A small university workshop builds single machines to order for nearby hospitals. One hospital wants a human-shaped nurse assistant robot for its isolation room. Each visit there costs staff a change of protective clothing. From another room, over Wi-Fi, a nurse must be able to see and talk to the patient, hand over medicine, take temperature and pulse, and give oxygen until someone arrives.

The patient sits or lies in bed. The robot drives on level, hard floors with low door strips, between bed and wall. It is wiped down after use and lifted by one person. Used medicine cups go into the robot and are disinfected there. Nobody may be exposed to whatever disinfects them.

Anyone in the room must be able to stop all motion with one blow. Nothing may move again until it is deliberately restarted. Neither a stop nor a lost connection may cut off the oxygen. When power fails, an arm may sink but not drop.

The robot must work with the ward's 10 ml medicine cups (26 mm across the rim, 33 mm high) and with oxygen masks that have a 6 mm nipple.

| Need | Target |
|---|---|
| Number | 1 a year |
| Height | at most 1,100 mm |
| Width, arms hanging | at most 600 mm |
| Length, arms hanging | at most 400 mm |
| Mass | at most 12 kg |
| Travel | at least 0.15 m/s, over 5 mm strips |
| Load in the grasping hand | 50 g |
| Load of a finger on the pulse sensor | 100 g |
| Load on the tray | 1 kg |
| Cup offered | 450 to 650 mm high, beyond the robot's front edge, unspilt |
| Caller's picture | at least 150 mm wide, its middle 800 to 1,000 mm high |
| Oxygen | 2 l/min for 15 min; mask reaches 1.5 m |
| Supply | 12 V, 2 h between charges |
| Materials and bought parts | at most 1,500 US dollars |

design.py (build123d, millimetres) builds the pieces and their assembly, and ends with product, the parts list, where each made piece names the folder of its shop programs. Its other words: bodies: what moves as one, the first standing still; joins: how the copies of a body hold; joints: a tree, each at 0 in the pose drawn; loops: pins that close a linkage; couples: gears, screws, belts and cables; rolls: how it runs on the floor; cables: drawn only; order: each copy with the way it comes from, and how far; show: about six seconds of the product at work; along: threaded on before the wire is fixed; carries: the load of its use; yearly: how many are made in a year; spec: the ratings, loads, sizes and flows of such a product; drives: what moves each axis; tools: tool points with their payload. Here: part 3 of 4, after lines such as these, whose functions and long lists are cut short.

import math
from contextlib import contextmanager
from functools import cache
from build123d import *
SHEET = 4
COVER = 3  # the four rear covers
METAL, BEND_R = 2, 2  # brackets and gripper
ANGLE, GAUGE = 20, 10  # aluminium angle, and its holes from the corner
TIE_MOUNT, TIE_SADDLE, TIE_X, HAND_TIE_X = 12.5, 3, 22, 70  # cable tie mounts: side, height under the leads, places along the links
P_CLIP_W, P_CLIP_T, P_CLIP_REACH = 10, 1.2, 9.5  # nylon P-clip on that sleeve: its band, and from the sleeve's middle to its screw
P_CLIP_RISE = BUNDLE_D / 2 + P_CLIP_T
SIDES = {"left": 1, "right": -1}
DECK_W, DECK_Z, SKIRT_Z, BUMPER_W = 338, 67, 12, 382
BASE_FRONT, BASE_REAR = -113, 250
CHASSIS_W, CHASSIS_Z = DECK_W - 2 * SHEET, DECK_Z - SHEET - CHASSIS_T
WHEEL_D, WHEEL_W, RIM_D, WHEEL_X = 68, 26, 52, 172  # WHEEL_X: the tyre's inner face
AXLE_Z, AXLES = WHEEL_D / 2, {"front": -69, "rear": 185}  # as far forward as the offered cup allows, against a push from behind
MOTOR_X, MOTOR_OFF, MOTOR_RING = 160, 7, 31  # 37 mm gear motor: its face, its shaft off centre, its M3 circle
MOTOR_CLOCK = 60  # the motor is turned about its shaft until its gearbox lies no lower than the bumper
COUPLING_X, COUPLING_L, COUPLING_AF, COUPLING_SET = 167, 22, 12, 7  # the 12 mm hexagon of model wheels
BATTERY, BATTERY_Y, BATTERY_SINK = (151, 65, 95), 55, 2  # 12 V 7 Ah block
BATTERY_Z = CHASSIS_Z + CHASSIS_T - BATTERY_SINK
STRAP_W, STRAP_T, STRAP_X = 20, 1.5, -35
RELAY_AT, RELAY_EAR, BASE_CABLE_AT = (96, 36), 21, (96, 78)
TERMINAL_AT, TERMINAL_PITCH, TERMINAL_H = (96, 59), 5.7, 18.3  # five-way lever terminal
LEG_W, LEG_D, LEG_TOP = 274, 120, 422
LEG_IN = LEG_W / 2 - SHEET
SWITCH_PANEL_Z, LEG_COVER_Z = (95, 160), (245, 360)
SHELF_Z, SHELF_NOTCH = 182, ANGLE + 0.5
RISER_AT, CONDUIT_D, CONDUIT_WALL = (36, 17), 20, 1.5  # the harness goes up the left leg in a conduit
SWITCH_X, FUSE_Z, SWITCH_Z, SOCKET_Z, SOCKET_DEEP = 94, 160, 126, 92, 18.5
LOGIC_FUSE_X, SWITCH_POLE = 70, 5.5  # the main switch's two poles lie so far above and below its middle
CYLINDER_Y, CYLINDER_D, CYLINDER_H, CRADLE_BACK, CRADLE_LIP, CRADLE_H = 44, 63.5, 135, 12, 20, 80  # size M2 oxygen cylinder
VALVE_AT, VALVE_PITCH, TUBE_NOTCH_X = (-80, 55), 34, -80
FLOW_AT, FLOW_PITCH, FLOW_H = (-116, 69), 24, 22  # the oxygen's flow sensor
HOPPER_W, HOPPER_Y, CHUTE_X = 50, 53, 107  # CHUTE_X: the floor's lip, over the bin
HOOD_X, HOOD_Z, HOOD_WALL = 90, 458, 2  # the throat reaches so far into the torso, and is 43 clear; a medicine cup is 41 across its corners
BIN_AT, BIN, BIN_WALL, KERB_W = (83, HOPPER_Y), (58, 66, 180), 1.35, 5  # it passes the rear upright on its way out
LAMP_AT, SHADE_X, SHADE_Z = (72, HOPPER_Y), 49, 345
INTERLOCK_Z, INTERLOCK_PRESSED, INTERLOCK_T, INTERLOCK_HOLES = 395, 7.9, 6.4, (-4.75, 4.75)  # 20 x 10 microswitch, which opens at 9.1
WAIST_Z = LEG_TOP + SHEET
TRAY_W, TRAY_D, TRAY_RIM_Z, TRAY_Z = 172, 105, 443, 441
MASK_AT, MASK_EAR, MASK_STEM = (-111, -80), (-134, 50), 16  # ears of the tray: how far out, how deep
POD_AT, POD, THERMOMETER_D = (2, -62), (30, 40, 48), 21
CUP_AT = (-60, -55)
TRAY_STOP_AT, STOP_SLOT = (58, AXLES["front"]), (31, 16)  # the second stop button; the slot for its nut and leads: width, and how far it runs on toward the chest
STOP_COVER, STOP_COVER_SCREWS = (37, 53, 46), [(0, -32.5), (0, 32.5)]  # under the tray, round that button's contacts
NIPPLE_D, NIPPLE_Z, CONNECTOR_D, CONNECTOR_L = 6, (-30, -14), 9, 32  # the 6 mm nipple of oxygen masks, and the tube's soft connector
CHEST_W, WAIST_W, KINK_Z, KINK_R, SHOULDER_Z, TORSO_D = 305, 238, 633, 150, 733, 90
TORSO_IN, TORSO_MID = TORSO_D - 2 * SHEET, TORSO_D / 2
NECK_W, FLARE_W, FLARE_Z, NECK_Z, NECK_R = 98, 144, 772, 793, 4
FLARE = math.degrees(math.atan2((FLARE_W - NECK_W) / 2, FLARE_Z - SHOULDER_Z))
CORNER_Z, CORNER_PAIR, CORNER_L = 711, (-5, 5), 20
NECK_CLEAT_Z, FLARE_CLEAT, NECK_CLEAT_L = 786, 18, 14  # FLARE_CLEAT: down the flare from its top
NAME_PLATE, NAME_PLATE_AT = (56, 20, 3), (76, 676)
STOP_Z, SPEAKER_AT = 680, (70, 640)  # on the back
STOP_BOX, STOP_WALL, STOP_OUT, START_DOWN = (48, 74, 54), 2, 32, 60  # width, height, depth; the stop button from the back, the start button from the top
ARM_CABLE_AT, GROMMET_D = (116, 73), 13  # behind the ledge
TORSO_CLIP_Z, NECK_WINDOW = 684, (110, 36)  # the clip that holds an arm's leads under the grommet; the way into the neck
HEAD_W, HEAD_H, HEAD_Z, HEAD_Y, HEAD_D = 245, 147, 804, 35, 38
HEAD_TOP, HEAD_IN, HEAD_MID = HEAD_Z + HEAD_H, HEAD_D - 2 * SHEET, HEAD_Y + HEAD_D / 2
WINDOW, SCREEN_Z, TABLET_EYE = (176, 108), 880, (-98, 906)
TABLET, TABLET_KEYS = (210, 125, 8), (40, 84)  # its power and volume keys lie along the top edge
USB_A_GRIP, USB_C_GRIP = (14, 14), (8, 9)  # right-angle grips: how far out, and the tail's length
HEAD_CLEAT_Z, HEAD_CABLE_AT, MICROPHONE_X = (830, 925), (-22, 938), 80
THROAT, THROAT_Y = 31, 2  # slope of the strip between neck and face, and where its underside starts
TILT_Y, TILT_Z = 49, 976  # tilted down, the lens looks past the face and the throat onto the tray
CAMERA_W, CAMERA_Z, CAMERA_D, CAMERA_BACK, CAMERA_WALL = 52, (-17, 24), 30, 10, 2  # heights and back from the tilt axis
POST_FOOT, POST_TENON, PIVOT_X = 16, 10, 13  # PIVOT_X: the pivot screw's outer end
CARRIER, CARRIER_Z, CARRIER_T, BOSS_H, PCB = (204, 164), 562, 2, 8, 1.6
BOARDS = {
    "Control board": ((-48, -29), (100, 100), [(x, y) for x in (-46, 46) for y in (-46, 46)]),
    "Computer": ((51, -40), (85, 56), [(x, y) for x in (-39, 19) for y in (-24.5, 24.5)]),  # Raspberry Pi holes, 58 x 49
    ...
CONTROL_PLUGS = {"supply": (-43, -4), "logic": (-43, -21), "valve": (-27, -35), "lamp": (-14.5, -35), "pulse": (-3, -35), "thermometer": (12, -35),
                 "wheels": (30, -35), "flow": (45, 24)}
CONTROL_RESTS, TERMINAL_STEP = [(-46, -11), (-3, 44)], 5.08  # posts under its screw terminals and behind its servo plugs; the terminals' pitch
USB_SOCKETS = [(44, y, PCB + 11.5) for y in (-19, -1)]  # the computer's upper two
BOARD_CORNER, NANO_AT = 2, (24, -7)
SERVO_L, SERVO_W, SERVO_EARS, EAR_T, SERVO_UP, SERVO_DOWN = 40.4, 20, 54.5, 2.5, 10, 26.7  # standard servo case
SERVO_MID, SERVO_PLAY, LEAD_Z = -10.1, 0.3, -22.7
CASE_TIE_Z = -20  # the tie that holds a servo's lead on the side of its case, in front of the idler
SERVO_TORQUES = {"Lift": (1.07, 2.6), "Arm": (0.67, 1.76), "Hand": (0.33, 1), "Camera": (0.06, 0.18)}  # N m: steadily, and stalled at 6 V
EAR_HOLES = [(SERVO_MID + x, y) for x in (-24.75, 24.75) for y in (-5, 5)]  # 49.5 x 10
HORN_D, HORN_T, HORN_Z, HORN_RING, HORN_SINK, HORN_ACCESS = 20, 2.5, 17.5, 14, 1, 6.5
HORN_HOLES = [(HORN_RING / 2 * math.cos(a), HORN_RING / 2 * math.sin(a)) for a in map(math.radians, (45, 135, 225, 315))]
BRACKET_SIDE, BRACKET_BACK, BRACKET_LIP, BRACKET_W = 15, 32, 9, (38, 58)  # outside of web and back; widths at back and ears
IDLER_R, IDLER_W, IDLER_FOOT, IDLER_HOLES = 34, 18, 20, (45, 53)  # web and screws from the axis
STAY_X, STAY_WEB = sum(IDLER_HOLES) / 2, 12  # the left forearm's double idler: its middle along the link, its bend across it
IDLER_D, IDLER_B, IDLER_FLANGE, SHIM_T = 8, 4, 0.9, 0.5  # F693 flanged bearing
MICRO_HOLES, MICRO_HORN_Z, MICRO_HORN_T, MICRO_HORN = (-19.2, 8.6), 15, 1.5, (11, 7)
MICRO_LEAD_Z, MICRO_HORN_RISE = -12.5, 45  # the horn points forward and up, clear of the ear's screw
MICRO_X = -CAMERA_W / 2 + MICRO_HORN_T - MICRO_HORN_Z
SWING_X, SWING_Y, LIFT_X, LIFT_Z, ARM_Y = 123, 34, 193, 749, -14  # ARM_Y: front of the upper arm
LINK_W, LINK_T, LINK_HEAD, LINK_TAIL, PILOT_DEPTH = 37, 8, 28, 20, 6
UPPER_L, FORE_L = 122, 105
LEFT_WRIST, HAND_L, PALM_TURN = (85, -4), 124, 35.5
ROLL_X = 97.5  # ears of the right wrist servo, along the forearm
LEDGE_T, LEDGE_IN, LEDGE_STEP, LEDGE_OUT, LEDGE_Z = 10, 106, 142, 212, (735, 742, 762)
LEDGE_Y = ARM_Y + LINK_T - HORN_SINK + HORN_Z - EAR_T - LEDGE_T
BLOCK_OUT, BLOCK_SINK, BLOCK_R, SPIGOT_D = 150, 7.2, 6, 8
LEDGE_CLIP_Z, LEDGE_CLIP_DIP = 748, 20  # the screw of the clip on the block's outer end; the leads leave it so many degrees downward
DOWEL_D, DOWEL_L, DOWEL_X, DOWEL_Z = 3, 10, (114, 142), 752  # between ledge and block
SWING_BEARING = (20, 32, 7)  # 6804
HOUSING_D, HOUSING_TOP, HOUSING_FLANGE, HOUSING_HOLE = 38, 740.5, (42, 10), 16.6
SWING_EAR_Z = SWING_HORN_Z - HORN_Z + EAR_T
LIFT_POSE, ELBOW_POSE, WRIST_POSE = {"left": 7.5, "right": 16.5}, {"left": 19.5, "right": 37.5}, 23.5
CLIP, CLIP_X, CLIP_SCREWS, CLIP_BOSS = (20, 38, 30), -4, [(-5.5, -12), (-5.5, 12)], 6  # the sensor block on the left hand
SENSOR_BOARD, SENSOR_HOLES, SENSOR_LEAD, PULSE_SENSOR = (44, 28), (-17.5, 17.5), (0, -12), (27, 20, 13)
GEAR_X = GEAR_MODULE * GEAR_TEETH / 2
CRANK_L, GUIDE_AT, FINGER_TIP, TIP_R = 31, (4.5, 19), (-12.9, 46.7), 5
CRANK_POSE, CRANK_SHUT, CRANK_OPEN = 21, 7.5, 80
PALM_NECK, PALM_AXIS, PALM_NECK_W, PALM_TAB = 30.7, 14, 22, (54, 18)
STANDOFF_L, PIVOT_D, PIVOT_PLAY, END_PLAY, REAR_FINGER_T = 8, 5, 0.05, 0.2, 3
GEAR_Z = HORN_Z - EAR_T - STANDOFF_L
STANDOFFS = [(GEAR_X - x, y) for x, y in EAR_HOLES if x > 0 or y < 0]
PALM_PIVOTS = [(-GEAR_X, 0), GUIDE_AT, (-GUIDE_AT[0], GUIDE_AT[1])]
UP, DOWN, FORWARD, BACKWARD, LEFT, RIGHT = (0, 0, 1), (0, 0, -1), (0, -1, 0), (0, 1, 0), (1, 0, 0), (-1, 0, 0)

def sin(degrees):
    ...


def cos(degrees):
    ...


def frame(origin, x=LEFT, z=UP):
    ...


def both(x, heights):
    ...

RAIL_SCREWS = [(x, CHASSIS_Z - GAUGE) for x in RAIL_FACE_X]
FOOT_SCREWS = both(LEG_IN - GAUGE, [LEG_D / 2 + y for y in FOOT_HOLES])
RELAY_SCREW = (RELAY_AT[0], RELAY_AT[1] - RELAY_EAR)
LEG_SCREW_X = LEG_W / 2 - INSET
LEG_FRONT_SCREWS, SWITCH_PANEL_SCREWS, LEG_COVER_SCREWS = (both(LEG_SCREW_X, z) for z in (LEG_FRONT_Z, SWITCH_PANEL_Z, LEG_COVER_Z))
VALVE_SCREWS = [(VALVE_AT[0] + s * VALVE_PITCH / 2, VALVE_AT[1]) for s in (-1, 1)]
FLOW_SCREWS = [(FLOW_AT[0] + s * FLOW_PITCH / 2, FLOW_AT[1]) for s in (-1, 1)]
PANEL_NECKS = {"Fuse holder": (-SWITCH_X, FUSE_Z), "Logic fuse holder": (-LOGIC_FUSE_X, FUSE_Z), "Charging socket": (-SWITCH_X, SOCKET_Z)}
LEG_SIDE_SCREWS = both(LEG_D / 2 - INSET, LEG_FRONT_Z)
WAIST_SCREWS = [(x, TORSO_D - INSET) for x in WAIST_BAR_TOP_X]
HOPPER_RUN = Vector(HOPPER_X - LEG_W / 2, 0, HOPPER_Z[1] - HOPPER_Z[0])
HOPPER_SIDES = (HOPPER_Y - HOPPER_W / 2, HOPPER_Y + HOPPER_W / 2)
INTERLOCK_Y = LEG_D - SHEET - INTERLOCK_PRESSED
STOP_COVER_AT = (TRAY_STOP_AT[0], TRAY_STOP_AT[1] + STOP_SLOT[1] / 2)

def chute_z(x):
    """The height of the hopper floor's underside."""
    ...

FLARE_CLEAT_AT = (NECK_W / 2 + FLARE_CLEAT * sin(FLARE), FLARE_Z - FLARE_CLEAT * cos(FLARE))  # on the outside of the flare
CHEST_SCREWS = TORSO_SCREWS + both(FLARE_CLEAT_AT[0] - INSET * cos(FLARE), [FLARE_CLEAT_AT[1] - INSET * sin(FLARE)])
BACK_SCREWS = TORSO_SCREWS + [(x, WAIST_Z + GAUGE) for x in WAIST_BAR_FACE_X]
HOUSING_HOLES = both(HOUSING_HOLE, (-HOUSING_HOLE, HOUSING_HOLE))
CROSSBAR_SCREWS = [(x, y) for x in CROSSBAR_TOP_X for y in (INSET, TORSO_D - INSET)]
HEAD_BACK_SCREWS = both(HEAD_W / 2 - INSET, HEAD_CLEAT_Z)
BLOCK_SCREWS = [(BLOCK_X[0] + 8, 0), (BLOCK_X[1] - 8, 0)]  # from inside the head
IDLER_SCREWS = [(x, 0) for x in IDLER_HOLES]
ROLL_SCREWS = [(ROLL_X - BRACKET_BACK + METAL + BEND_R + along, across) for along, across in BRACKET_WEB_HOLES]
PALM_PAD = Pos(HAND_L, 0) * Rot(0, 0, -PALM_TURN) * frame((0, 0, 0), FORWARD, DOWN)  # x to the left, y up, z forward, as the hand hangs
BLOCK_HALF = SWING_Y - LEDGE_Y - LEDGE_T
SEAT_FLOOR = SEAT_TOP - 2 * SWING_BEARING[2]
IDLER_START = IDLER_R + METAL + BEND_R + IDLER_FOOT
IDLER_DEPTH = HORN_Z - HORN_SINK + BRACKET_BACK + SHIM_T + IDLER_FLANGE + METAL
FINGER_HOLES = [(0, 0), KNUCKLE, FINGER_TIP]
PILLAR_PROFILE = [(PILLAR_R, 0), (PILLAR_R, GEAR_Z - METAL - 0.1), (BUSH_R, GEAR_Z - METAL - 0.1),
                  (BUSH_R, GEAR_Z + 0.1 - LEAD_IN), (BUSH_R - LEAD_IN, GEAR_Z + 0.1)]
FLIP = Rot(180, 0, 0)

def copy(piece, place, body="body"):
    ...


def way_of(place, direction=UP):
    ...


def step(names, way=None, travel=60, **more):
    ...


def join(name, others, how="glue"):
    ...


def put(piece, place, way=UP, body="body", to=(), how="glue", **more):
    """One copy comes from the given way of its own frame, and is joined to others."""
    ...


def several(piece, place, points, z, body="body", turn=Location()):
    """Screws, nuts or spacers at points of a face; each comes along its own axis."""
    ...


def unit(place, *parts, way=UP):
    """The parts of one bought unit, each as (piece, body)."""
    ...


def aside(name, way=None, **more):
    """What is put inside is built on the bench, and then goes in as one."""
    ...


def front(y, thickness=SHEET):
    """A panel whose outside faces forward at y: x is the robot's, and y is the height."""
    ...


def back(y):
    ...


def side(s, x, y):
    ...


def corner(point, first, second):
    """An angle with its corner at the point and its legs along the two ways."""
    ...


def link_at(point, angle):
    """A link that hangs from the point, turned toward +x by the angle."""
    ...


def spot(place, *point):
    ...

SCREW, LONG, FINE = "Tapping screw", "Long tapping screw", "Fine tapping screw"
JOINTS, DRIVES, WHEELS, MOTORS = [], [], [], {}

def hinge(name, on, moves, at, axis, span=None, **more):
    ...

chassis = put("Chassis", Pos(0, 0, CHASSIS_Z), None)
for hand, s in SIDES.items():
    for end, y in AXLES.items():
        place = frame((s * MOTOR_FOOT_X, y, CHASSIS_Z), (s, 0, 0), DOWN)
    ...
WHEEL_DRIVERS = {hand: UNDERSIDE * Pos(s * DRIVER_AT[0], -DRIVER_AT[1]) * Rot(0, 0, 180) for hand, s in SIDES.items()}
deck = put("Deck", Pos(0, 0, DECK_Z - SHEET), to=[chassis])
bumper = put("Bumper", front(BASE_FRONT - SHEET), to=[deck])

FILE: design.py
several(SCREW, back(BASE_REAR), RAIL_SCREWS, SHEET)
for s in SIDES.values():
    place = side(s, DECK_W / 2, (BASE_FRONT + BASE_REAR) / 2)
    put("Side skirt", place if s > 0 else place * Pos(0, 0, SHEET) * Rot(0, 180, 0), (0, 0, s), to=[deck, chassis, bumper])
for name, place in MOTORS.items():
    put("Wheel coupling", place * Pos(0, 0, COUPLING_X - MOTOR_X), body=name)
    put("Set screw", place * Pos(0, 6.5, COUPLING_X + COUPLING_SET - MOTOR_X) * Rot(-90, 0, 0), body=name)
    WHEELS.append([name, unit(place * Pos(0, 0, WHEEL_X - MOTOR_X), ("Wheel rim", name), ("Tyre", name))[1]])
    put("Wheel screw", place * Pos(0, 0, COUPLING_X + COUPLING_L + 3 - MOTOR_X), body=name)
battery = put("Battery", Pos(0, BATTERY_Y, BATTERY_Z))
strap = put("Battery strap", frame((STRAP_X, BATTERY_Y, CHASSIS_Z), BACKWARD, LEFT), None, to=[battery], how="tie", in_place="tied")
join(strap, [chassis], "linked")  # through its two slots; both straps open at a hook-and-loop lap, and are drawn closed
put("Stop relay", Pos(*RELAY_AT, DECK_Z))
several(LONG, Location(), [RELAY_SCREW], DECK_Z + 2.5)
put("Minus terminal", Pos(*TERMINAL_AT, DECK_Z), to=[deck])

# ---------------------------------------------------------------- legs
leg_sides = {}
for hand, s in SIDES.items():
    with aside(f"{hand} leg", UP):
        place = side(s, LEG_W / 2, LEG_D / 2)
        leg_sides[hand] = put(f"{hand.capitalize()} leg side", place, None)
        for y, inward in ((SHEET, BACKWARD), (LEG_D - SHEET, FORWARD)):
            legs = [(-s, 0, 0), inward][::-1 if s * inward[1] > 0 else 1]
            with aside(f"{hand} upright at {y}", (-s, 0, 0)):
                upright = put("Upright", corner((s * LEG_IN, y, DECK_Z), *legs), None, to=[leg_sides[hand]])
                if inward == FORWARD:
                    join(upright, several("Clinch nut", front(y - METAL, 0), [(s * LEG_SCREW_X, z) for z in LEG_COVER_Z], 0), "press")
        several(SCREW, place, LEG_SIDE_SCREWS, SHEET)
        put("Foot cleat", corner((s * LEG_IN, LEG_D / 2, DECK_Z), UP, (-s, 0, 0)), BACKWARD, to=[leg_sides[hand]])
several(LONG, Location(), FOOT_SCREWS, DECK_Z + METAL)
leg_front = put("Leg front", front(0), to=leg_sides.values())
several(SCREW, front(0), LEG_FRONT_SCREWS, SHEET)
with aside("oxygen bay", UP):
    shelf = put("Shelf", Pos(0, 0, SHELF_Z - SHEET), None, to=[leg_front, *leg_sides.values()])
    place = Pos(0, CYLINDER_Y, SHELF_Z)
    cradle = put("Cylinder cradle", place * Rot(0, 0, 90), to=[shelf])
    cylinder = copy("Oxygen cylinder", place)
    step([cylinder, copy("Oxygen regulator", place * Pos(0, 0, CYLINDER_H))], UP)
    put("Cylinder strap", place * Pos(0, 0, CRADLE_H - STRAP_W) * Rot(0, 0, 90), None, to=[cylinder, cradle], how="tie", in_place="tied")
    put("Oxygen valve", Pos(*VALVE_AT, SHELF_Z))
    put("Flow sensor", Pos(*FLOW_AT, SHELF_Z))
    several("M3 x 10 screw", Location(), VALVE_SCREWS + FLOW_SCREWS, SHELF_Z + 2.5)
    several("M3 nut", Location(), VALVE_SCREWS + FLOW_SCREWS, SHELF_Z - SHEET, turn=FLIP)
    conduit = put("Conduit", Pos(*RISER_AT, SHELF_Z - SHEET), to=[shelf])
for s in SIDES.values():
    for t in (-1, 1):
        inset = (SHELF_NOTCH + METAL) / 2
        place = Pos(s * (LEG_IN - inset), LEG_D / 2 + t * (LEG_D / 2 - SHEET - inset), SHELF_Z - SHEET)
        put("Shelf corner", place, None, to=[shelf], path=[[0, 0, 10], [-6 * s, -6 * t, 0], [0, 0, LEG_TOP - SHELF_Z]])
put("Bin kerb", Pos(*BIN_AT, SHELF_Z), to=[shelf])
with aside("hopper", UP):
    floor = put("Hopper floor", frame((CHUTE_X, HOPPER_Y, chute_z(CHUTE_X)), FORWARD, Vector(FORWARD).cross(HOPPER_RUN)), None)
    for y, way in ((HOPPER_SIDES[0] - SHEET, UP), (HOPPER_SIDES[1], DOWN)):
        put("Hopper cheek", front(y), way, to=[floor, leg_sides["left"]])
WAIST = Pos(0, 0, LEG_TOP)
with aside("waist", UP):
    waist = put("Waist plate", WAIST, None, to=[leg_front, conduit, *leg_sides.values()])
    put("Waist bar", corner((0, TORSO_D - SHEET, WAIST_Z), UP, FORWARD), LEFT)
    several(SCREW, WAIST, WAIST_SCREWS, 0, turn=FLIP)
    put("Lamp shade", side(1, SHADE_X + SHEET, LEG_D / 2), FORWARD, to=[waist, leg_front])
    INTERLOCK = frame((SHADE_X + SHEET, INTERLOCK_Y, INTERLOCK_Z), DOWN, LEFT)
    unit(INTERLOCK, ("Lamp interlock", "body"), ("Lamp interlock lever", "body"))
    several("M2 x 14 screw", INTERLOCK, [(x, 0) for x in INTERLOCK_HOLES], INTERLOCK_T)
    several("M2 nut", INTERLOCK, [(x, 0) for x in INTERLOCK_HOLES], -SHEET, turn=FLIP)
    LAMP = WAIST * Pos(*LAMP_AT) * Rot(0, 0, 90) * FLIP
    put("Ultraviolet lamp", LAMP, to=[waist])
hood = put("Hopper hood", Pos(HOOD_X, HOPPER_Y, WAIST_Z), to=[waist])

# ---------------------------------------------------------------- torso
CARRIER_PLACE = frame((0, SHEET, CARRIER_Z), RIGHT, BACKWARD)
BOARD_PLACES = {name: CARRIER_PLACE * Pos(*middle, BOSS_H) for name, (middle, _, _) in BOARDS.items()}
with aside("chest", UP):
    chest = put("Chest", front(0), None, to=[waist])
    put("Name plate", front(-NAME_PLATE[2], NAME_PLATE[2]) * Pos(*NAME_PLATE_AT), to=[chest])
    put("Board carrier", CARRIER_PLACE, to=[chest])
    for name, place in BOARD_PLACES.items():
        put(name, place)
        several(FINE, place, BOARDS[name][2], PCB)
    for socket in USB_SOCKETS:
        put("Angled USB plug", BOARD_PLACES["Computer"] * Pos(socket), LEFT, to=["Computer-1"], how="press")
flanks, TORSO_CLIP_Y = [], ARM_CABLE_AT[1] - P_CLIP_RISE
for hand, s in SIDES.items():
    with aside(f"{hand} flank", BACKWARD):
        place = frame((s * CHEST_W / 2, TORSO_MID, SHOULDER_Z - SHEET), DOWN, (-s, 0, 0))
        flanks.append(put(f"{hand.capitalize()} torso side", place, None, to=[chest, hood] if s > 0 else [chest]))
        for y, inward in ((SHEET, BACKWARD), (TORSO_D - SHEET, FORWARD)):
            put("Corner cleat", corner((s * (CHEST_W / 2 - SHEET), y, CORNER_Z), (-s, 0, 0), inward), LEFT, to=flanks[-1:])
        put("Small cleat", corner((s * (CHEST_W / 2 - SHEET), TORSO_CLIP_Y, TORSO_CLIP_Z), (-s, 0, 0), FORWARD), LEFT, to=flanks[-1:])

SERVOS = {}  # the frame of each servo's case, and the body that carries it
BARE_SIDES = {}  # the side of a servo's case, along its y, that its bracket leaves bare


def servo_drive(joint, parts, kind):
    """Every servo is run at 60 degrees a second."""
    rated, stall = SERVO_TORQUES[kind]
    DRIVES.append({"joint": joint, "by": parts, "rated": rated, "peak": stall, "speed": 60})


def fit_servo(joint, kind, place, body, moves, way, horn=None):
    """horn: the frame of the horn that the output is turned to."""
    SERVOS[joint] = place, body
    parts = [copy(f"{kind} servo", place, body), copy(f"{kind} servo output", place if horn is None else horn, moves)]
    step(parts, way_of(place, way))
    servo_drive(joint, parts, kind)
    return parts


def fit_disc_horn(place, output, body):
    horn = put("Metal horn", place, body=body, to=[output], how="press")
    put("M3 x 6 screw", place * Pos(0, 0, HORN_Z), body=body)
    return horn


SHOULDER = Pos(0, 0, SHOULDER_Z - SHEET)
SWING_UNITS = {hand: frame((s * SWING_X, SWING_Y, SWING_EAR_Z), (s, 0, 0), UP) for hand, s in SIDES.items()}
with aside("shoulders", UP):
    shoulder = put("Shoulder plate", SHOULDER, None, to=[chest, *flanks])
    for y, inward in ((SHEET, BACKWARD), (TORSO_D - SHEET, FORWARD)):
        put("Crossbar", corner((0, y, SHOULDER_Z - SHEET), DOWN, inward), LEFT)
    several(SCREW, SHOULDER, CROSSBAR_SCREWS, SHEET)
    join(shoulder, several("Grommet", SHOULDER, both(ARM_CABLE_AT[0], ARM_CABLE_AT[1:]), 0), "snap")
    for hand, place in SWING_UNITS.items():
        ledge = f"{hand} ledge"
        housing = put("Swing housing", place, DOWN)
        several(LONG, place, HOUSING_HOLES, SHOULDER_Z - SWING_EAR_Z)
        _, output = fit_servo(f"{hand} swing", "Arm", place * Pos(0, 0, -EAR_T), "body", ledge, DOWN)
        several(SCREW, place, EAR_HOLES, -EAR_T, turn=FLIP)
        put("Metal horn", place * Pos(0, 0, -EAR_T), body=ledge, to=[output], how="press")
        rings = [unit(place * Pos(0, 0, z), ("Swing bearing outer ring", "body"), ("Swing bearing inner ring", ledge))
                 for z in (SEAT_FLOOR, SEAT_FLOOR + SWING_BEARING[2])]
        join(housing, [outer for outer, _ in rings], "press")
        put("Swing spindle", place * Pos(0, 0, HORN_Z - EAR_T), body=ledge, to=[inner for _, inner in rings])  # retaining compound
neck_sides = []
for hand, s in SIDES.items():
    with aside(f"{hand} neck", BACKWARD):
        place = frame((s * (NECK_W / 2 - SHEET), TORSO_MID, HEAD_Z), DOWN, (s, 0, 0))
        neck_sides.append(put(f"{hand.capitalize()} neck side", place, None, to=[chest]))
        for y, inward in ((SHEET, BACKWARD), (TORSO_D - SHEET, FORWARD)):
            put("Small cleat", corner((s * (NECK_W / 2 - SHEET), y, NECK_CLEAT_Z), (-s, 0, 0), inward), LEFT, to=neck_sides[-1:])
        outward = Vector(s * cos(FLARE), 0, sin(FLARE))
        skin = Vector(s * FLARE_CLEAT_AT[0], SHEET, FLARE_CLEAT_AT[1])
        put("Small cleat", corner(skin - outward * SHEET, -outward, BACKWARD), LEFT, to=neck_sides[-1:])
several(SCREW, front(0), CHEST_SCREWS, SHEET)
neck_top = put("Neck top", Pos(0, 0, HEAD_Z - SHEET), to=neck_sides)
put("Throat strip", frame((0, THROAT_Y, NECK_Z), LEFT, (0, -sin(THROAT), cos(THROAT))), to=neck_sides)

# ---------------------------------------------------------------- arms
UPPER_ARMS = {hand: link_at((s * LIFT_X, ARM_Y, LIFT_Z), s * LIFT_POSE[hand]) for hand, s in SIDES.items()}
LINK_STEP = HORN_Z - HORN_SINK - EAR_T  # from one link of a joint to the other
FOREARMS = {hand: UPPER_ARMS[hand] * Pos(UPPER_L, 0, -LINK_STEP) * Rot(0, 0, s * ELBOW_POSE[hand]) for hand, s in SIDES.items()}
HAND = FOREARMS["left"] * Pos(*LEFT_WRIST, LINK_STEP) * Rot(0, 0, WRIST_POSE)
ON_HORN = Pos(0, 0, LINK_T - HORN_SINK + HORN_Z) * FLIP  # the servo's frame, from a link that sits on its horn
IN_BRACKET = frame((SERVO_MID, -BRACKET_LIP, -BRACKET_BACK), BACKWARD, UP)  # the bracket, from the servo's frame
TURNED_OVER = Pos(SERVO_MID, 0) * Rot(0, 0, 180) * Pos(-SERVO_MID, 0)
LEDGE_CLIPS = {hand: frame((s * BLOCK_OUT, SWING_Y + BLOCK_HALF - P_CLIP_W / 2, LEDGE_CLIP_Z), DOWN, (s, 0, 0))
               * Rot(0, 0, -s * LEDGE_CLIP_DIP) * Pos(-P_CLIP_REACH, 0) for hand, s in SIDES.items()}

TORSO_CLIPS = {hand: frame((s * (CHEST_W / 2 - SHEET - GAUGE - P_CLIP_REACH), TORSO_CLIP_Y, TORSO_CLIP_Z), (s, 0, 0), BACKWARD) for hand, s in SIDES.items()}


def fit_link_horn(link, place, body):
    join(link, several("Horn insert", place, HORN_HOLES, LINK_T - HORN_SINK, body), "press")
    horn = put("Link horn", place * ON_HORN, DOWN, body)
    several("Horn screw", place * ON_HORN, HORN_HOLES, HORN_Z - HORN_T, body, FLIP)
    return horn


def fit_inserts(link, place, points, body):
    join(link, several("Insert", place, points, LINK_T, body), "press")  # melted in on their knurls


def fit_servo_in_link(link, joint, kind, place, body, moves, driven, bare=-1):
    """Servo and bracket go in from behind, under the same four screws, and the lead is tied to the case's bare side.
    driven is the frame of the link on the horn."""
    fit_inserts(link, place * Pos(0, 0, EAR_T + LINK_T) * FLIP, [(x, -y) for x, y in EAR_HOLES], body)
    case, output = fit_servo(joint, kind, place, body, moves, DOWN, driven * ON_HORN)
    with aside(f"{joint} bracket", way_of(place, DOWN)):
        bracket = put("Servo bracket", place * (TURNED_OVER if bare > 0 else Location()) * IN_BRACKET, None, body)
        put("Clinch nut", place * Pos(0, 0, METAL - BRACKET_BACK), body=body, to=[bracket], how="press")
    several("M3 x 8 screw", place, EAR_HOLES, -METAL, body, FLIP)
    BARE_SIDES[joint] = bare
    put("Lead tie mount", place * frame((SERVO_MID, bare * SERVO_W / 2, CASE_TIE_Z), LEFT, (0, bare, 0)), body=body, to=[case])
    return output


def close_joint(link, inner, body, capped, wrist=False):
    """The horn's screw from the front, and the idler from behind; on the left forearm it serves the wrist as well."""
    put("M3 x 6 screw", link * ON_HORN * Pos(0, 0, HORN_Z), body=body)
    if capped:
        put("Screw cap", link * FLIP, body=body, to=[capped], how="press")
    axes = {inner: link, **({"left hand": link * Pos(*LEFT_WRIST)} if wrist else {})}
    studs = {owner: axis * ON_HORN * Pos(0, 0, -BRACKET_BACK) * FLIP for owner, axis in axes.items()}
    for owner, stud in studs.items():
        put("Idler shim", stud, body=owner)
    with aside(f"{body} idler", BACKWARD):
        if wrist:
            bracket = put("Double idler", link * frame((STAY_X, -IDLER_W / 2, LINK_T), BACKWARD, UP), None, body)
        else:
            bracket = put("Idler bracket", link * frame((IDLER_START, 0, LINK_T), RIGHT, UP), None, body)
        for owner, stud in studs.items():
            outer, _ = unit(stud * Pos(0, 0, SHIM_T), ("Idler bearing outer ring", body), ("Idler bearing inner ring", owner), way=DOWN)
            join(bracket, [outer], "press")
        put("Cable tie mount", link * Pos(TIE_X, 0, LINK_T + IDLER_DEPTH), body=body, to=[bracket])
    several("M3 x 6 screw", link, IDLER_SCREWS, LINK_T + METAL, body)
    for owner, stud in studs.items():
        put("M3 x 8 screw", stud * Pos(0, 0, SHIM_T + IDLER_B), body=owner)


for hand, s in SIDES.items():
    ledge, upper, fore = f"{hand} ledge", f"{hand} upper arm", f"{hand} forearm"
    hub = frame((s * SWING_X, SWING_Y, LEDGE_Z[1]), (s, 0, 0), UP)
    with aside(ledge, UP):
        place = link_at((s * LIFT_X, LEDGE_Y, LIFT_Z), s * 90)
        plate = put(f"{hand.capitalize()} ledge", place, None, ledge)
        output = fit_servo_in_link(plate, f"{hand} lift", "Lift", place * Pos(0, 0, LEDGE_T + EAR_T) * FLIP, ledge, upper, UPPER_ARMS[hand], bare=s)
        join(plate, several("Dowel", place, [(x - LIFT_X, s * (LIFT_Z - DOWEL_Z)) for x in DOWEL_X], LEDGE_T - DOWEL_L / 2, ledge))  # they locate, and are bonded with the joint
        put("Ledge block", hub, BACKWARD if s > 0 else FORWARD, ledge, [plate])
    several("M3 washer", hub, HORN_HOLES, LEDGE_Z[2] - LEDGE_Z[1] - BLOCK_SINK, ledge)
    several("M3 x 35 screw", hub, HORN_HOLES, LEDGE_Z[2] - LEDGE_Z[1] - BLOCK_SINK + 0.5, ledge)
    put("M3 x 6 screw", SWING_UNITS[hand] * Pos(0, 0, HORN_Z - EAR_T), body=ledge)  # the horn's centre screw, down through block and spindle
    place = UPPER_ARMS[hand]
    with aside(upper, FORWARD):
        link = put(f"{hand.capitalize()} upper arm", place, None, upper)
        fit_inserts(link, place, IDLER_SCREWS, upper)
        join(fit_link_horn(link, place, upper), [output], "press")
        output = fit_servo_in_link(link, f"{hand} elbow", "Arm", place * Pos(UPPER_L, 0, LINK_T + EAR_T) * FLIP, upper, fore, FOREARMS[hand])
    close_joint(place, ledge, upper, link)
    place = FOREARMS[hand]
    with aside(fore, path=[[0, -8, 0], [s * 100, 0, 0]]):
        link = put(f"{hand.capitalize()} forearm", place, None, fore)
        fit_inserts(link, place, IDLER_SCREWS + (ROLL_SCREWS if s < 0 else []), fore)
        join(fit_link_horn(link, place, fore), [output], "press")
        if s > 0:
            put("Cuff plate", place * Pos(0, 0, -SHEET), DOWN, fore, [link])
            wrist_horn = fit_link_horn(link, place * Pos(*LEFT_WRIST), fore)
            with aside("left hand", BACKWARD):
                hand_link = put("Hand link", HAND, None, "left hand")
                put("Cable tie mount", HAND * Pos(HAND_TIE_X, 0, LINK_T), body="left hand", to=[hand_link])
                servo = HAND * Pos(0, 0, LINK_T + EAR_T) * Rot(0, 180, 0)
                join(wrist_horn, [fit_servo_in_link(hand_link, "left wrist", "Hand", servo, "left hand", fore, place * Pos(*LEFT_WRIST))], "press")
                put("Sensor block", HAND * PALM_PAD, body="left hand")
                several(LONG, HAND * PALM_PAD, CLIP_SCREWS, 6, "left hand")
                SENSOR = HAND * PALM_PAD * frame((CLIP_X - CLIP[0] / 2 - CLIP_BOSS, 0, CLIP[2] / 2), BACKWARD, RIGHT)
                board = put("Sensor board", SENSOR, body="left hand")
                put("Pulse sensor", SENSOR * Pos(0, 0, PCB), body="left hand", to=[board], how="solder")
                several(FINE, SENSOR, [(x, 0) for x in SENSOR_HOLES], PCB, "left hand")
            put("M3 x 6 screw", place * Pos(*LEFT_WRIST) * ON_HORN * Pos(0, 0, HORN_Z), body=fore)
        else:
            ROLL = place * frame((ROLL_X, SERVO_MID, LINK_T + BRACKET_SIDE), FORWARD, LEFT)
            put("Servo bracket", ROLL * IN_BRACKET, RIGHT, fore)
            several("M3 x 6 screw", place, ROLL_SCREWS, LINK_T + METAL, fore)
            _, roll_output = fit_servo("right wrist", "Hand", ROLL, fore, "palm", UP)
            several("M3 nut", ROLL, EAR_HOLES, -METAL, fore, FLIP)
            several("M3 x 8 screw", ROLL, EAR_HOLES, EAR_T, fore)
    close_joint(place, upper, fore, link if s > 0 else None, wrist=s > 0)
    for clip, body in ((LEDGE_CLIPS[hand], ledge), (TORSO_CLIPS[hand], "body")):
        put("P-clip", clip, body=body)
        several(SCREW, clip, [(P_CLIP_REACH, 0)], 2 * P_CLIP_T, body)
    lift, elbow = LIFT_POSE[hand], ELBOW_POSE[hand]
    hinge(f"{hand} swing", "body", ledge, [s * SWING_X, SWING_Y, HOUSING_TOP], (0, 0, -s), [-20, 98], after={f"{hand} lift": 60})  # the cup lies at 95, the chest at 100
    hinge(f"{hand} lift", ledge, upper, spot(UPPER_ARMS[hand], 0, 0, LINK_T), (0, -s, 0), [-10 - lift, 110 - lift],  # the torso is in the way below -10,
          after={f"{hand} elbow": -45 - elbow})  # and the hand clears the tray there only with the elbow turned out
    hinge(f"{hand} elbow", upper, fore, spot(place, 0, 0, LINK_T), (0, s, 0), [-70 - elbow, 110 - elbow], after={f"{hand} lift": 60})
hinge("left wrist", "left forearm", "left hand", spot(HAND, 0, 0, 0), BACKWARD, [-70 - WRIST_POSE, 70 - WRIST_POSE], after={"left lift": 60})

# ---------------------------------------------------------------- gripper
GRIPPER = ROLL * frame((0, PALM_AXIS, HORN_Z + PALM_NECK), RIGHT, BACKWARD)
GRIP_SERVO = GRIPPER * Pos(GEAR_X, 0, -STANDOFF_L - EAR_T) * Rot(0, 0, 180)
fit_disc_horn(ROLL, roll_output, "palm")
palm = put("Palm", GRIPPER * Rot(0, 0, -90), RIGHT, "palm")
several("M3 x 5 screw", ROLL, HORN_HOLES, HORN_Z + METAL, "palm")
several("Standoff", GRIPPER, STANDOFFS, 0, "palm", FLIP)
several("M3 x 6 screw", GRIPPER, STANDOFFS, METAL, "palm")
CRANKS = {1: GRIPPER * Pos(GEAR_X, 0) * Rot(0, 0, -CRANK_POSE), -1: GRIPPER * Pos(-GEAR_X, 0) * Rot(0, 0, CRANK_POSE)}
SERVOS["gripper"] = GRIP_SERVO, "palm"
horn_place = CRANKS[1] * Pos(0, 0, -STANDOFF_L - EAR_T)
parts = [copy("Hand servo", GRIP_SERVO, "palm"), copy("Hand servo output", horn_place, "drive crank")]
step(parts, way_of(GRIPPER, DOWN))
servo_drive("gripper", parts, "Hand")
several("M3 x 6 screw", GRIPPER, STANDOFFS, -STANDOFF_L - EAR_T, "palm", FLIP)
fit_disc_horn(horn_place, parts[1], "drive crank")
several("Pivot pillar", GRIPPER, PALM_PIVOTS, METAL, "palm")
put("Drive crank", CRANKS[1] * Pos(0, 0, GEAR_Z), body="drive crank")
several("M3 x 5 screw", CRANKS[1], HORN_HOLES[::2], GEAR_Z + METAL, "drive crank")
put("Idle crank", CRANKS[-1] * Pos(0, 0, GEAR_Z + METAL) * Rot(0, 180, 0), DOWN, "idle crank")
GRIP_AXIS, LOOPS = Vector(way_of(GRIPPER)), []
GRIP_RANGE = [CRANK_SHUT - CRANK_POSE, CRANK_OPEN - CRANK_POSE]
hinge("right wrist", "right forearm", "palm", spot(ROLL, 0, 0, HORN_Z), way_of(ROLL), [-90, 90], after={"right lift": 60})
hinge("gripper", "palm", "drive crank", spot(CRANKS[1], 0, 0, GEAR_Z + 1), -GRIP_AXIS, GRIP_RANGE, after={"right lift": 60})
hinge("idle crank", "palm", "idle crank", spot(CRANKS[-1], 0, 0, GEAR_Z + 1), -GRIP_AXIS)
for name, crank, s in (("outer", "drive crank", 1), ("inner", "idle crank", -1)):
    guide, jaw = f"{name} guide", f"{name} finger"
    place = GRIPPER * Pos(s * GUIDE_AT[0], GUIDE_AT[1], GEAR_Z) * Rot(0, 0, -s * CRANK_POSE)
    put("Guide link", place, body=guide)
    hinge(guide, "palm", guide, spot(place, 0, 0, 1), GRIP_AXIS)
    root = CRANKS[s] * Pos(0, CRANK_L) * Rot(0, 0, s * CRANK_POSE)
    over = Rot(0, 0 if s > 0 else 180, 0)
    holes = [(s * x, y) for x, y in FINGER_HOLES]
    put("Rear finger", root * Pos(0, 0, GEAR_Z - END_PLAY - REAR_FINGER_T * (s > 0)) * over, BACKWARD, jaw)
    step([copy("Finger bush", root * Pos(x, y, GEAR_Z + METAL + END_PLAY) * FLIP, jaw) for x, y in holes], way_of(root))
    put("Front finger", root * Pos(0, 0, GEAR_Z + METAL + END_PLAY + METAL * (s < 0)) * over, (0, 0, s), jaw)
    several("M3 x 8 screw", root, holes, GEAR_Z + 2 * METAL + END_PLAY, jaw)
    hinge(jaw, crank, jaw, spot(root, 0, 0, GEAR_Z + 1), GRIP_AXIS)
    LOOPS.append({"between": [jaw, guide], "at": spot(root, *holes[1], GEAR_Z + 1), "axis": list(GRIP_AXIS)})
TOOL_POINT = spot(GRIPPER, 0, CRANK_L * cos(CRANK_POSE) + FINGER_TIP[1], GEAR_Z + 1)
pillar_top = METAL + PILLAR_PROFILE[-1][1]
several("M3 washer", GRIPPER, PALM_PIVOTS, pillar_top, "palm")
several("M3 x 14 screw", GRIPPER, PALM_PIVOTS, pillar_top + 0.5, "palm")
several("M3 lock nut", GRIPPER, PALM_PIVOTS, 0, "palm", FLIP)

# ---------------------------------------------------------------- head
MICRO = frame((MICRO_X, TILT_Y, TILT_Z), FORWARD, LEFT)
CAMERA = frame((0, TILT_Y + CAMERA_BACK, TILT_Z), LEFT, FORWARD)
PIVOT = frame((PIVOT_X, TILT_Y, TILT_Z), BACKWARD, LEFT)
with aside("head", BACKWARD):
    bezel = put("Bezel", front(HEAD_Y), None)
    put("Tablet frame", front(HEAD_Y + SHEET), DOWN, to=[bezel])
    head_floor = put("Head floor", Pos(0, HEAD_MID, HEAD_Z), BACKWARD, to=[bezel, neck_top])
    head_top = put("Head top", Pos(0, HEAD_MID, HEAD_TOP - SHEET), BACKWARD, to=[bezel])
    tablet = put("Tablet", front(HEAD_Y + SHEET, TABLET[2]) * Pos(0, SCREEN_Z), DOWN)
    TABLET_PLUG = frame((TABLET[0] / 2, HEAD_Y + SHEET + TABLET[2] / 2, SCREEN_Z), LEFT, BACKWARD)
    put("Tablet plug", TABLET_PLUG, LEFT, to=[tablet], how="press")
    for s in SIDES.values():
        wall = put("Head side", side(s, HEAD_W / 2, HEAD_MID), to=[bezel, head_floor, head_top])
        for z in HEAD_CLEAT_Z:
            put("Small cleat", corner((s * (HEAD_W / 2 - SHEET), HEAD_Y + HEAD_D - SHEET, z), (-s, 0, 0), FORWARD), FORWARD, to=[wall])
    put("Microphone", Pos(MICROPHONE_X, HEAD_MID + 3, HEAD_Z), to=[head_floor])
    put("Camera post", frame((-SHEET / 2, TILT_Y, TILT_Z), BACKWARD, LEFT), BACKWARD, to=[head_top])
    with aside("camera", UP):
        camera_face = put("Camera face", CAMERA * Pos(0, 0, CAMERA_D), None, "camera")
        put("Camera module", CAMERA * Pos(0, 0, CAMERA_D), DOWN, "camera", [camera_face])
        camera_box = put("Camera box", CAMERA, DOWN, "camera", [camera_face])
        put("Insert", PIVOT, body="camera", to=[camera_box], how="press")
    put("Pivot screw", PIVOT, body="camera")
    with aside("camera drive", RIGHT):
        put("Servo block", MICRO, None)
        micro = [copy("Camera servo", MICRO), copy("Camera servo output", MICRO * Rot(0, 0, 180 - MICRO_HORN_RISE), "camera")]
        step(micro, UP)
        several("Long fine tapping screw", MICRO, [(x, 0) for x in MICRO_HOLES], EAR_T)
    join(camera_box, micro[1:])
    several(LONG, Pos(0, HEAD_MID), BLOCK_SCREWS, HEAD_TOP - SHEET, turn=FLIP)
    put("Tablet pad", frame((0, HEAD_Y + SHEET + TABLET[2], SCREEN_Z), RIGHT, BACKWARD), to=[tablet])
    put("Head back", back(HEAD_Y + HEAD_D))
    several(SCREW, back(HEAD_Y + HEAD_D), HEAD_BACK_SCREWS, COVER)
hinge("camera tilt", "body", "camera", [0, TILT_Y, TILT_Z], LEFT, [-20, 20])
servo_drive("camera tilt", micro, "Camera")

# ---------------------------------------------------------------- tray and covers
tray = [put("Tray side", side(s, TRAY_W / 2, (SHEET - TRAY_D) / 2), BACKWARD, to=[waist, chest]) for s in SIDES.values()]
with aside("tray top", UP):
    tray_top = put("Tray top", Pos(0, 0, TRAY_Z - SHEET), None, to=[*tray, chest])
    cup_seat = put("Cup seat", Pos(*CUP_AT, TRAY_Z - SHEET - COVER), DOWN, to=[tray_top])
    button = Pos(*TRAY_STOP_AT, TRAY_Z)
    unit(button, ("Stop button", "body"), ("Stop button head", "body"))
    put("Stop button nut", button * Pos(0, 0, -SHEET) * FLIP)
put("Tray front", front(-TRAY_D), to=[waist, tray_top, *tray])
STOP_COVER_PLACE = frame((*STOP_COVER_AT, LEG_TOP), LEFT, DOWN)
put("Tray stop cover", STOP_COVER_PLACE)
several(SCREW, STOP_COVER_PLACE, STOP_COVER_SCREWS, COVER)
POD_PLACE = frame((POD_AT[0], POD_AT[1] + POD[1], TRAY_Z), LEFT, FORWARD)
pod = put("Thermometer pod", POD_PLACE, BACKWARD, to=[tray_top])
put("Thermometer", POD_PLACE * Pos(0, POD[2] - POD[0] / 2, POD[1] - 16), to=[pod])
put("Medicine cup", Pos(*CUP_AT, TRAY_Z - SHEET), to=[cup_seat], how="rests")
mask_cup, _ = unit(Pos(*MASK_AT, WAIST_Z), ("Mask cup", "body"), ("Mask", "body"))
join(mask_cup, [waist], "rests")
put("Tube connector", Pos(*MASK_AT, WAIST_Z + NIPPLE_Z[1]), DOWN, to=[mask_cup], how="press")
with aside("switch panel", BACKWARD):
    place = back(LEG_D)
    panel = put("Switch panel", place, None)
    put("Main switch", place * Pos(-SWITCH_X, SWITCH_Z, COVER), to=[panel], how="snap")
    for name, at in PANEL_NECKS.items():
        put(name, place * Pos(*at, COVER))
        put("Panel nut", place * Pos(*at) * FLIP)
    DIODE = place * Pos(-SWITCH_X - 2, SOCKET_Z, COVER - SOCKET_DEEP) * FLIP
    put("Charging diode", DIODE, to=["Charging socket-1"], how="solder")
several(SCREW, back(LEG_D), SWITCH_PANEL_SCREWS, COVER)
put("Waste bin", Pos(*BIN_AT, SHELF_Z), None, to=[shelf], how="rests", path=[[0, 0, SHEET + 1], [0, LEG_D, 0]])
put("Leg cover", back(LEG_D))
several("Thumb screw", back(LEG_D), LEG_COVER_SCREWS, COVER)
with aside("back cover", BACKWARD):
    place = back(TORSO_D)
    cover = put("Back cover", place, None)
    STOP_PLACE = place * Pos(0, STOP_Z, COVER)
    with aside("stop box", BACKWARD):
        put("Stop box", STOP_PLACE, None, to=[cover])
        button = STOP_PLACE * Pos(0, 0, STOP_OUT) * Rot(-90, 0, 0)
        unit(button, ("Stop button", "body"), ("Stop button head", "body"))
        put("Stop button nut", button * Pos(0, 0, -SHEET) * FLIP, None, path=[[0, 0, -STOP_BOX[1] + 26], [0, -STOP_BOX[2], 0]])
        button = STOP_PLACE * Pos(0, -START_DOWN, STOP_BOX[2])
        unit(button, ("Start button", "body"), ("Start button head", "body"))
        put("Start button nut", button * Pos(0, 0, -STOP_WALL) * FLIP)
    put("Loudspeaker", place * Pos(*SPEAKER_AT) * FLIP, to=[cover])
several(SCREW, back(TORSO_D), BACK_SCREWS, COVER)

# ================================================================ harness
# Supply: sealed battery 12 V 7 Ah -> a 15 A fuse for the drives and a 3 A fuse for the logic -> a pole each of the main switch. A short in a drive
#   thus leaves computer, loudspeaker, Nano and oxygen valve alive. The charging socket (14.4 V, 1.5 A) feeds in between the 15 A fuse and the switch
#   through a diode, so that its pin is dead and a reversed charger does nothing.
#   12 V drive rail, 15 A, from the stop relay's contact 87: two L298N drivers (2 A a channel), one for each side, with a channel for each
#       gear motor (2 A stalled), and the servo converter.
#   Stop loop: the start button bridges 30 to 87b, and from 87b the coil runs through the closed contacts of both stop buttons. The relay holds itself
#       on 87b, so after a stop, and at switching on, the drives stay dead until start is pressed.
#   6 V rail, limited to 15 A, from the servo converter to the control board, and there through a changeover relay that drops under 4.6 V.
#       At a stop, a blown fuse or a flat battery it shorts the servos' supply: no joint has a brake, but the arms then sink against their motors.
#   Ten servo plugs, for leads of 0.33 mm2, each behind a resettable fuse that holds its servo's steady current and trips under its stall:
#       amperes           steady  fuse holds  fuse trips  stalled
#       lift              1.3     1.6         2.8         3.2
#       swing, elbow      0.9     1.1         1.95        2.3
#       wrists, gripper   0.7     0.75        1.5         2
#       camera            0.3     0.35        0.7         0.8
#   5 V rail, 3 A, from the logic converter, 2.5 A drawn: computer, tablet and camera; by USB the sound module; and on the control board, through a
#       diode, the Nano and behind resettable fuses the oxygen valve, the lamp and the sensors. A second diode feeds these from the 6 V rail while it is up.
#   The oxygen valve latches, with a coil to open and a coil to shut it: a stop, a reset, a loose plug or a dead supply leaves the oxygen on.
#   The ultraviolet lamp's lead runs through the interlock switch, which opens when the leg cover comes off.
#   All returns meet in the minus terminal. Wires on the 15 A fuse are 1.5 mm2 where they carry the drives, and 1 mm2 elsewhere.
# Signals: each servo has its own plug, and reads its own potentiometer. Four PWM lines go to the wheel drivers. On I2C are thermometer, pulse oximeter,
#   the lamp's switch, and a converter that reads the servos' supply and each servo's current on a shunt. The Nano reads the oxygen's flow on A7 and
#   the battery on A6.
# Every lead to a cover has 110 or more to spare, so that the cover can be laid aside.
# The firmware, which is not part of this design, must
#   stop the wheels when commands cease, and keep the hands off tray and chest;
#   close the gripper only until it draws 0.5 A, and turn back any servo that draws more than its steady current for a second;
#   send no pulses from the moment that the servos' supply drops until the operator resumes, and then raise the lifts before elbows and swings move;
#   count oxygen by its flow, and sound an alarm, here and at the operator's, under 1.5 l/min with the valve open, after 36 l, on a low battery,
#   when the Nano falls silent, and, while oxygen flows, when the finger clip falls silent or reads under the limit set for the patient.
CABLES = []
ORANGE, RED, BROWN, BLACK, GREY, WHITE = "#e8641e plastic", "red plastic", "#7a4420 plastic", "black rubber", "grey plastic", "white plastic"
PAIR, SERVO_LEAD = (RED, BLACK), (ORANGE, RED, BROWN)


def on(body, place, *points):
    return [(body, spot(place, *p)) for p in points]


def placed(points):
    return [(p[0], Vector(p[1])) if isinstance(p[0], str) else ("body", Vector(p)) for p in points]


def headings(points):
    """Each point is passed along the line between its neighbours."""
    legs = [(b - a).normalized() for (_, a), (_, b) in zip(points, points[1:])]
    return [(a + b).normalized() for a, b in zip(legs[:1] + legs, legs + legs[-1:])]


def abreast(points, spread, angle):
    """The way that runs beside the points, so far off, and at that angle round them."""
    ways, run = headings(points), []
    across = Plane((0, 0, 0), z_dir=ways[0]).x_dir.rotate(Axis((0, 0, 0), ways[0]), angle)
    for (body, p), way in zip(points, ways):
        across = (across - way * across.dot(way)).normalized()
        run.append((body, p + across * spread))
    return run


def cable(d, cores, *points, starts=None, ends=None):
    """A sheathed cable of one finish, or cores side by side, one for each finish; starts and ends give each core its own way to its terminals.
    The points are (x, y, z) on the body, or (body, point)."""
    cores = [cores] if isinstance(cores, str) else cores
    spread = d / 2 / sin(180 / len(cores)) if len(cores) > 1 else 0
    for k, finish in enumerate(cores):
        run = placed(starts[k] if starts else []) + abreast(placed(points), spread, 360 * k / len(cores)) + placed(ends[k] if ends else [])
        CABLES.append({"d": d, "finish": finish, "through": [[body, [round(v, 2) for v in p], [round(v, 3) for v in way]] for (body, p), way in zip(run, headings(run))]})


def relay_tab(number):
    """30 closes onto 87 and 87b, which are apart at rest; 85 and 86 are the coil."""
    x, y = {86: (8.5, 0), 30: (0, 8.5), 85: (-8.5, 0), 87: (0, -8.5), "87b": (0, 0)}[number]
    return [(RELAY_AT[0] + x, RELAY_AT[1] + y, DECK_Z + z) for z in (36, 46)]


def minus(k):
    return [(TERMINAL_AT[0] + TERMINAL_PITCH * (k - 2), TERMINAL_AT[1], DECK_Z + z) for z in (TERMINAL_H - 10, TERMINAL_H + 12)]


def plug(board, x, y, height=9):
    """Down onto a plug or terminal of one of the chest's boards."""
    return on("body", BOARD_PLACES[board], (x, y, PCB + height + 14), (x, y, PCB + height))


def into_terminal(name, steps):
    """Round into the mouth of a screw terminal at the control board's edge, so many steps above its middle."""
    x, y = CONTROL_PLUGS[name][0], CONTROL_PLUGS[name][1] + steps * TERMINAL_STEP
    return on("body", BOARD_PLACES["Control board"], (x - 10, y + 6, 32), (x - 24, y, 20), (x - 16, y, PCB + 5), (x - 5, y, PCB + 5))


def riser(k, *heights):
    """The k-th of four lanes through the conduit."""
    return [(RISER_AT[0] + 4.6 * cos(90 * k), RISER_AT[1] + 4.6 * sin(90 * k), z) for z in heights]


def base_hole(k):
    return [(BASE_CABLE_AT[0] + 5 * cos(120 * k), BASE_CABLE_AT[1] + 5 * sin(120 * k), z) for z in (DECK_Z + 10, CHASSIS_Z - 4)]


def neck_lane(k):
    return [(4.5 * cos(90 * k), HEAD_MID + 3 + 4.5 * sin(90 * k), z) for z in (HEAD_Z + 8, HEAD_Z - 12)] + [(6 * cos(90 * k), TORSO_MID + 6 * sin(90 * k), SHOULDER_Z - 10)]


def in_stop_box(*points):
    return on("body", STOP_PLACE, *points)


TAB_Z, UP_THE_LEG = BATTERY_Z + BATTERY[2] + 6, (SHELF_Z - 8, SHELF_Z + 20, LEG_TOP - 20, WAIST_Z + 6)
cable(3, RED, (65.5, 77, TAB_Z), (80, 72, 165), (96, 48, 168), (114, 34, 168), (126, 48, 166), (119, 64, 164), (100, 70, 162), (SWITCH_X, 79, FUSE_Z),
      (SWITCH_X, 87, FUSE_Z))  # battery to fuse
DRIVE_POLE_Z, LOGIC_POLE_Z = SWITCH_Z - SWITCH_POLE, SWITCH_Z + SWITCH_POLE
cable(3, RED, (SWITCH_X, 97, FUSE_Z - 5), (SWITCH_X + 5, 93, 146), (SWITCH_X + 8, 86, 130), (SWITCH_X + 3, 86, DRIVE_POLE_Z), (SWITCH_X, 94, DRIVE_POLE_Z))  # fuse to switch
cable(3, RED, (SWITCH_X - 10, 93, DRIVE_POLE_Z), (85, 80, 119), (102, 72, 112), (120, 68, 92), (125, 50, 82), (124, 34, 100), (122, 40, 130), (108, 46, 140),
      (97, 45, 128), *relay_tab(30)[::-1])  # switch to relay
cable(3, RED, (SWITCH_X, 88, FUSE_Z), (87, 83, FUSE_Z), (77, 83, FUSE_Z), (LOGIC_FUSE_X, 88, FUSE_Z))  # from the inlet of one fuse to the other's
cable(2.2, RED, (LOGIC_FUSE_X, 97, FUSE_Z - 5), (77, 95, 146), (88, 87, 140), (SWITCH_X - 1, 87, 133), (SWITCH_X, 94, LOGIC_POLE_Z))  # logic fuse to switch
LOGIC_FEED = [(SWITCH_X - 10, 93, LOGIC_POLE_Z), (86, 81, 130), (106, 77, 124), (124, 76, 104), (127, 62, 94), (118, 54, 100), (109, 53, 120)]
cable(3, BLACK, (65.5, 33, TAB_Z), (80, 35, 160), (83, 50, 135), *minus(0)[::-1])  # battery's minus
cable(2.2, BLACK, *relay_tab(85), (88, 48, 116), *minus(1)[::-1])  # the coil's return
cable(2.5, RED, *on("body", DIODE, (0, 0, 15), (4, 0, 20)), (112, 80, 102), (116, 84, 125), (108, 92, 152), (SWITCH_X + 5, 97, FUSE_Z))  # charging, plus
cable(2.5, BLACK, (SWITCH_X - 2, 100.5, SOCKET_Z), (86, 92, 96), (72, 97, 104), (20, 100, 112), (4, 100, 132), (20, 98, 156), (44, 84, 168), (50, 50, 168),
      (58, 34, TAB_Z))  # charging, minus
cable(2.6, PAIR, (100, 36, 134), (92, 20, 146), (70, 17, 152), (50, 17, 158), *riser(0, *UP_THE_LEG), (52, 34, 456), (84, 54, 490), (98, 52, 580),
      *plug("Servo converter", -25.5, 0, 12), starts=(relay_tab(87), minus(2)))
cable(2.2, PAIR, (99, 52, 134), (92, 36, 156), (74, 25, 165), (48, 23, 165), *riser(1, *UP_THE_LEG), (32, 38, 456), (20, 52, 500), (12, 46, 590),
      *plug("Logic converter", -19, 3, 10), starts=(LOGIC_FEED, minus(3)))
START_TAGS = [in_stop_box((x, -START_DOWN, STOP_BOX[2] - 34), (x, -START_DOWN, STOP_BOX[2] - 23)) for x in (-2.5, 2.5)]
STOP_TERMINALS = [in_stop_box((x, -53, STOP_OUT - 8), (x, -47, STOP_OUT)) for x in (-6, 6)]
cable(2.2, (RED, WHITE, GREY), (94, 32, 126), (84, 14, 136), (60, 11, 140), (38, 14, 152), *riser(2, *UP_THE_LEG), (22, 30, 456), (8, 46, 500), (-4, 58, 580),
      (-14, 58, 660), (-34, 62, 676), (-46, 68, 650), (-40, 72, 570), (-18, 72, 556), (-3, 70, 590), *in_stop_box((0, -56, -12), (0, -START_DOWN + 2, 6)),
      starts=(relay_tab(30), relay_tab("87b"), relay_tab(86)), ends=(*START_TAGS, STOP_TERMINALS[0]))  # the stop loop
TRAY_STOP_TERMINALS = [[(TRAY_STOP_AT[0] + x, TRAY_STOP_AT[1] + y, TRAY_Z - z) for y, z in ((3, 57), (0, 47))] for x in (-6, 6)]
cable(2.2, (WHITE, GREY), *in_stop_box((11, -58, 12), (11, -58, -8)), (-8, 78, 596), (4, 78, 520), (16, 78, 500), (28, 78, 520), (34, 78, 560), (45, 78, 574),
      (55, 78, 550), (50, 76, 470), (24, 64, 438), (14, 40, 433), (10, 8, WAIST_Z + 4.5), (10, -8, WAIST_Z + 4.5), (36, -30, 432), (50, -41, 431), (56, -46, 422),
      (57, -48, 402), starts=([START_TAGS[1][1]], STOP_TERMINALS[1][::-1]), ends=TRAY_STOP_TERMINALS)  # from the start button through the tray's stop button to the one on the back
cable(3, GREY, *plug("Control board", *CONTROL_PLUGS["wheels"]), (30, 44, 470), (35, 24, 450), *riser(3, *UP_THE_LEG[::-1]), (46, 9, 163), (84, 10, 158), (112, 24, 150),
      (114, 58, 128), (100, 78, 100), *base_hole(1), (78, 96, 30), *on("body", WHEEL_DRIVERS["left"], (8, -24, 25), (8, -17.7, 14.6)))  # four PWM lines and ground
cable(1, (GREY, WHITE), *on("body", WHEEL_DRIVERS["left"], (5, -17.7, 14.6), (8, -17.7, 33)), (0, 110, 17), *on("body", WHEEL_DRIVERS["right"], (4, -17.7, 33), (8, -17.7, 14.6)))
DRIVER_INLETS = {hand: on("body", place, (-6, -42, 14), (-6, -21, 11.6)) for hand, place in WHEEL_DRIVERS.items()}
cable(2.6, PAIR, (106, 70, 104), *base_hole(0), (80, 82, 34), *DRIVER_INLETS["left"], starts=(relay_tab(87) + [(110, 42, 122)], minus(4)))
cable(2.6, PAIR, *DRIVER_INLETS["left"][::-1], (5, 72, 32), *DRIVER_INLETS["right"])
for hand, s in SIDES.items():
    place = WHEEL_DRIVERS[hand]
    for end, y in AXLES.items():
        way = s if end == "rear" else -s
        for pole, finish in zip((-1, 1), PAIR):  # 0.75 mm2
            tag = spot(MOTORS[f"{end} {hand} wheel"] * Rot(0, 0, MOTOR_CLOCK), 11 * pole, -MOTOR_OFF, -60.8)
            cable(2, finish, *on("body", place, (-21 * way, 2.5 * pole - 2, 11.6), (-33 * way, 2.5 * pole - 2, 12)),
                  (s * (80 if end == "rear" else 14) + pole, 145 if end == "rear" else 60, 28 + pole), (s * 84, tag[1] + (8 if end == "front" else -5), tag[2]), tag)
cable(3, PAIR, *plug("Servo converter", 25.5, 0, 12)[::-1], (62, 52, 580), (88, 52, 556), ends=[into_terminal("supply", k) for k in (0.5, -0.5)])  # 6 V, 2.5 mm2
cable(2.2, (GREY, BLACK, RED), (2, 48, 592), (30, 60, 560), (76, 58, 528), ends=[into_terminal("logic", k) for k in (1, 0, -1)],
      starts=[plug("Logic converter", *at)[::-1] for at in ((-19, 6, 10), (14, -7, 7), (14, -2, 7))])  # battery, ground and 5 V to the control board
cable(3, BLACK, *plug("Logic converter", 17, -4, 7)[::-1], (-14, 40, 560), (-10, 36, 476), *on("body", BOARD_PLACES["Computer"], (-30.5, -54, 5), (-30.5, -28, 3.2)))

USB_TAILS = [on("body", BOARD_PLACES["Computer"] * Pos(socket), (USB_A_GRIP[0] / 2, 0, USB_A_GRIP[1]), (USB_A_GRIP[0] / 2 - 4, 0, USB_A_GRIP[1] + 12)) for socket in USB_SOCKETS]
cable(3, BLACK, *USB_TAILS[0], (-70, 54, 512), (-48, 38, 524),
      *on("body", BOARD_PLACES["Control board"], (NANO_AT[0] + 50, NANO_AT[1], 14), (NANO_AT[0] + 24, NANO_AT[1], 7)))  # USB to the Nano
cable(3, BLACK, *USB_TAILS[1], (-84, 52, 545), *on("body", BOARD_PLACES["Sound module"], (2, -42, 8), (0, -15, 3)))
cable(1.2, PAIR, *plug("Sound module", 18, -4)[::-1], (-92, 50, 590), (-90, 62, 545), (-78, 72, 530), (-76, 76, 560), (-86, 74, 615), (-SPEAKER_AT[0] - 15, TORSO_D - 13, SPEAKER_AT[1]))
cable(1, PAIR, (MICROPHONE_X, HEAD_MID + 3, HEAD_Z + 4.5), (76, 60, HEAD_Z + 16), (24, 62, HEAD_Z + 20), *neck_lane(1), (-40, 44, 680), *plug("Sound module", -7, 12.5, 7))
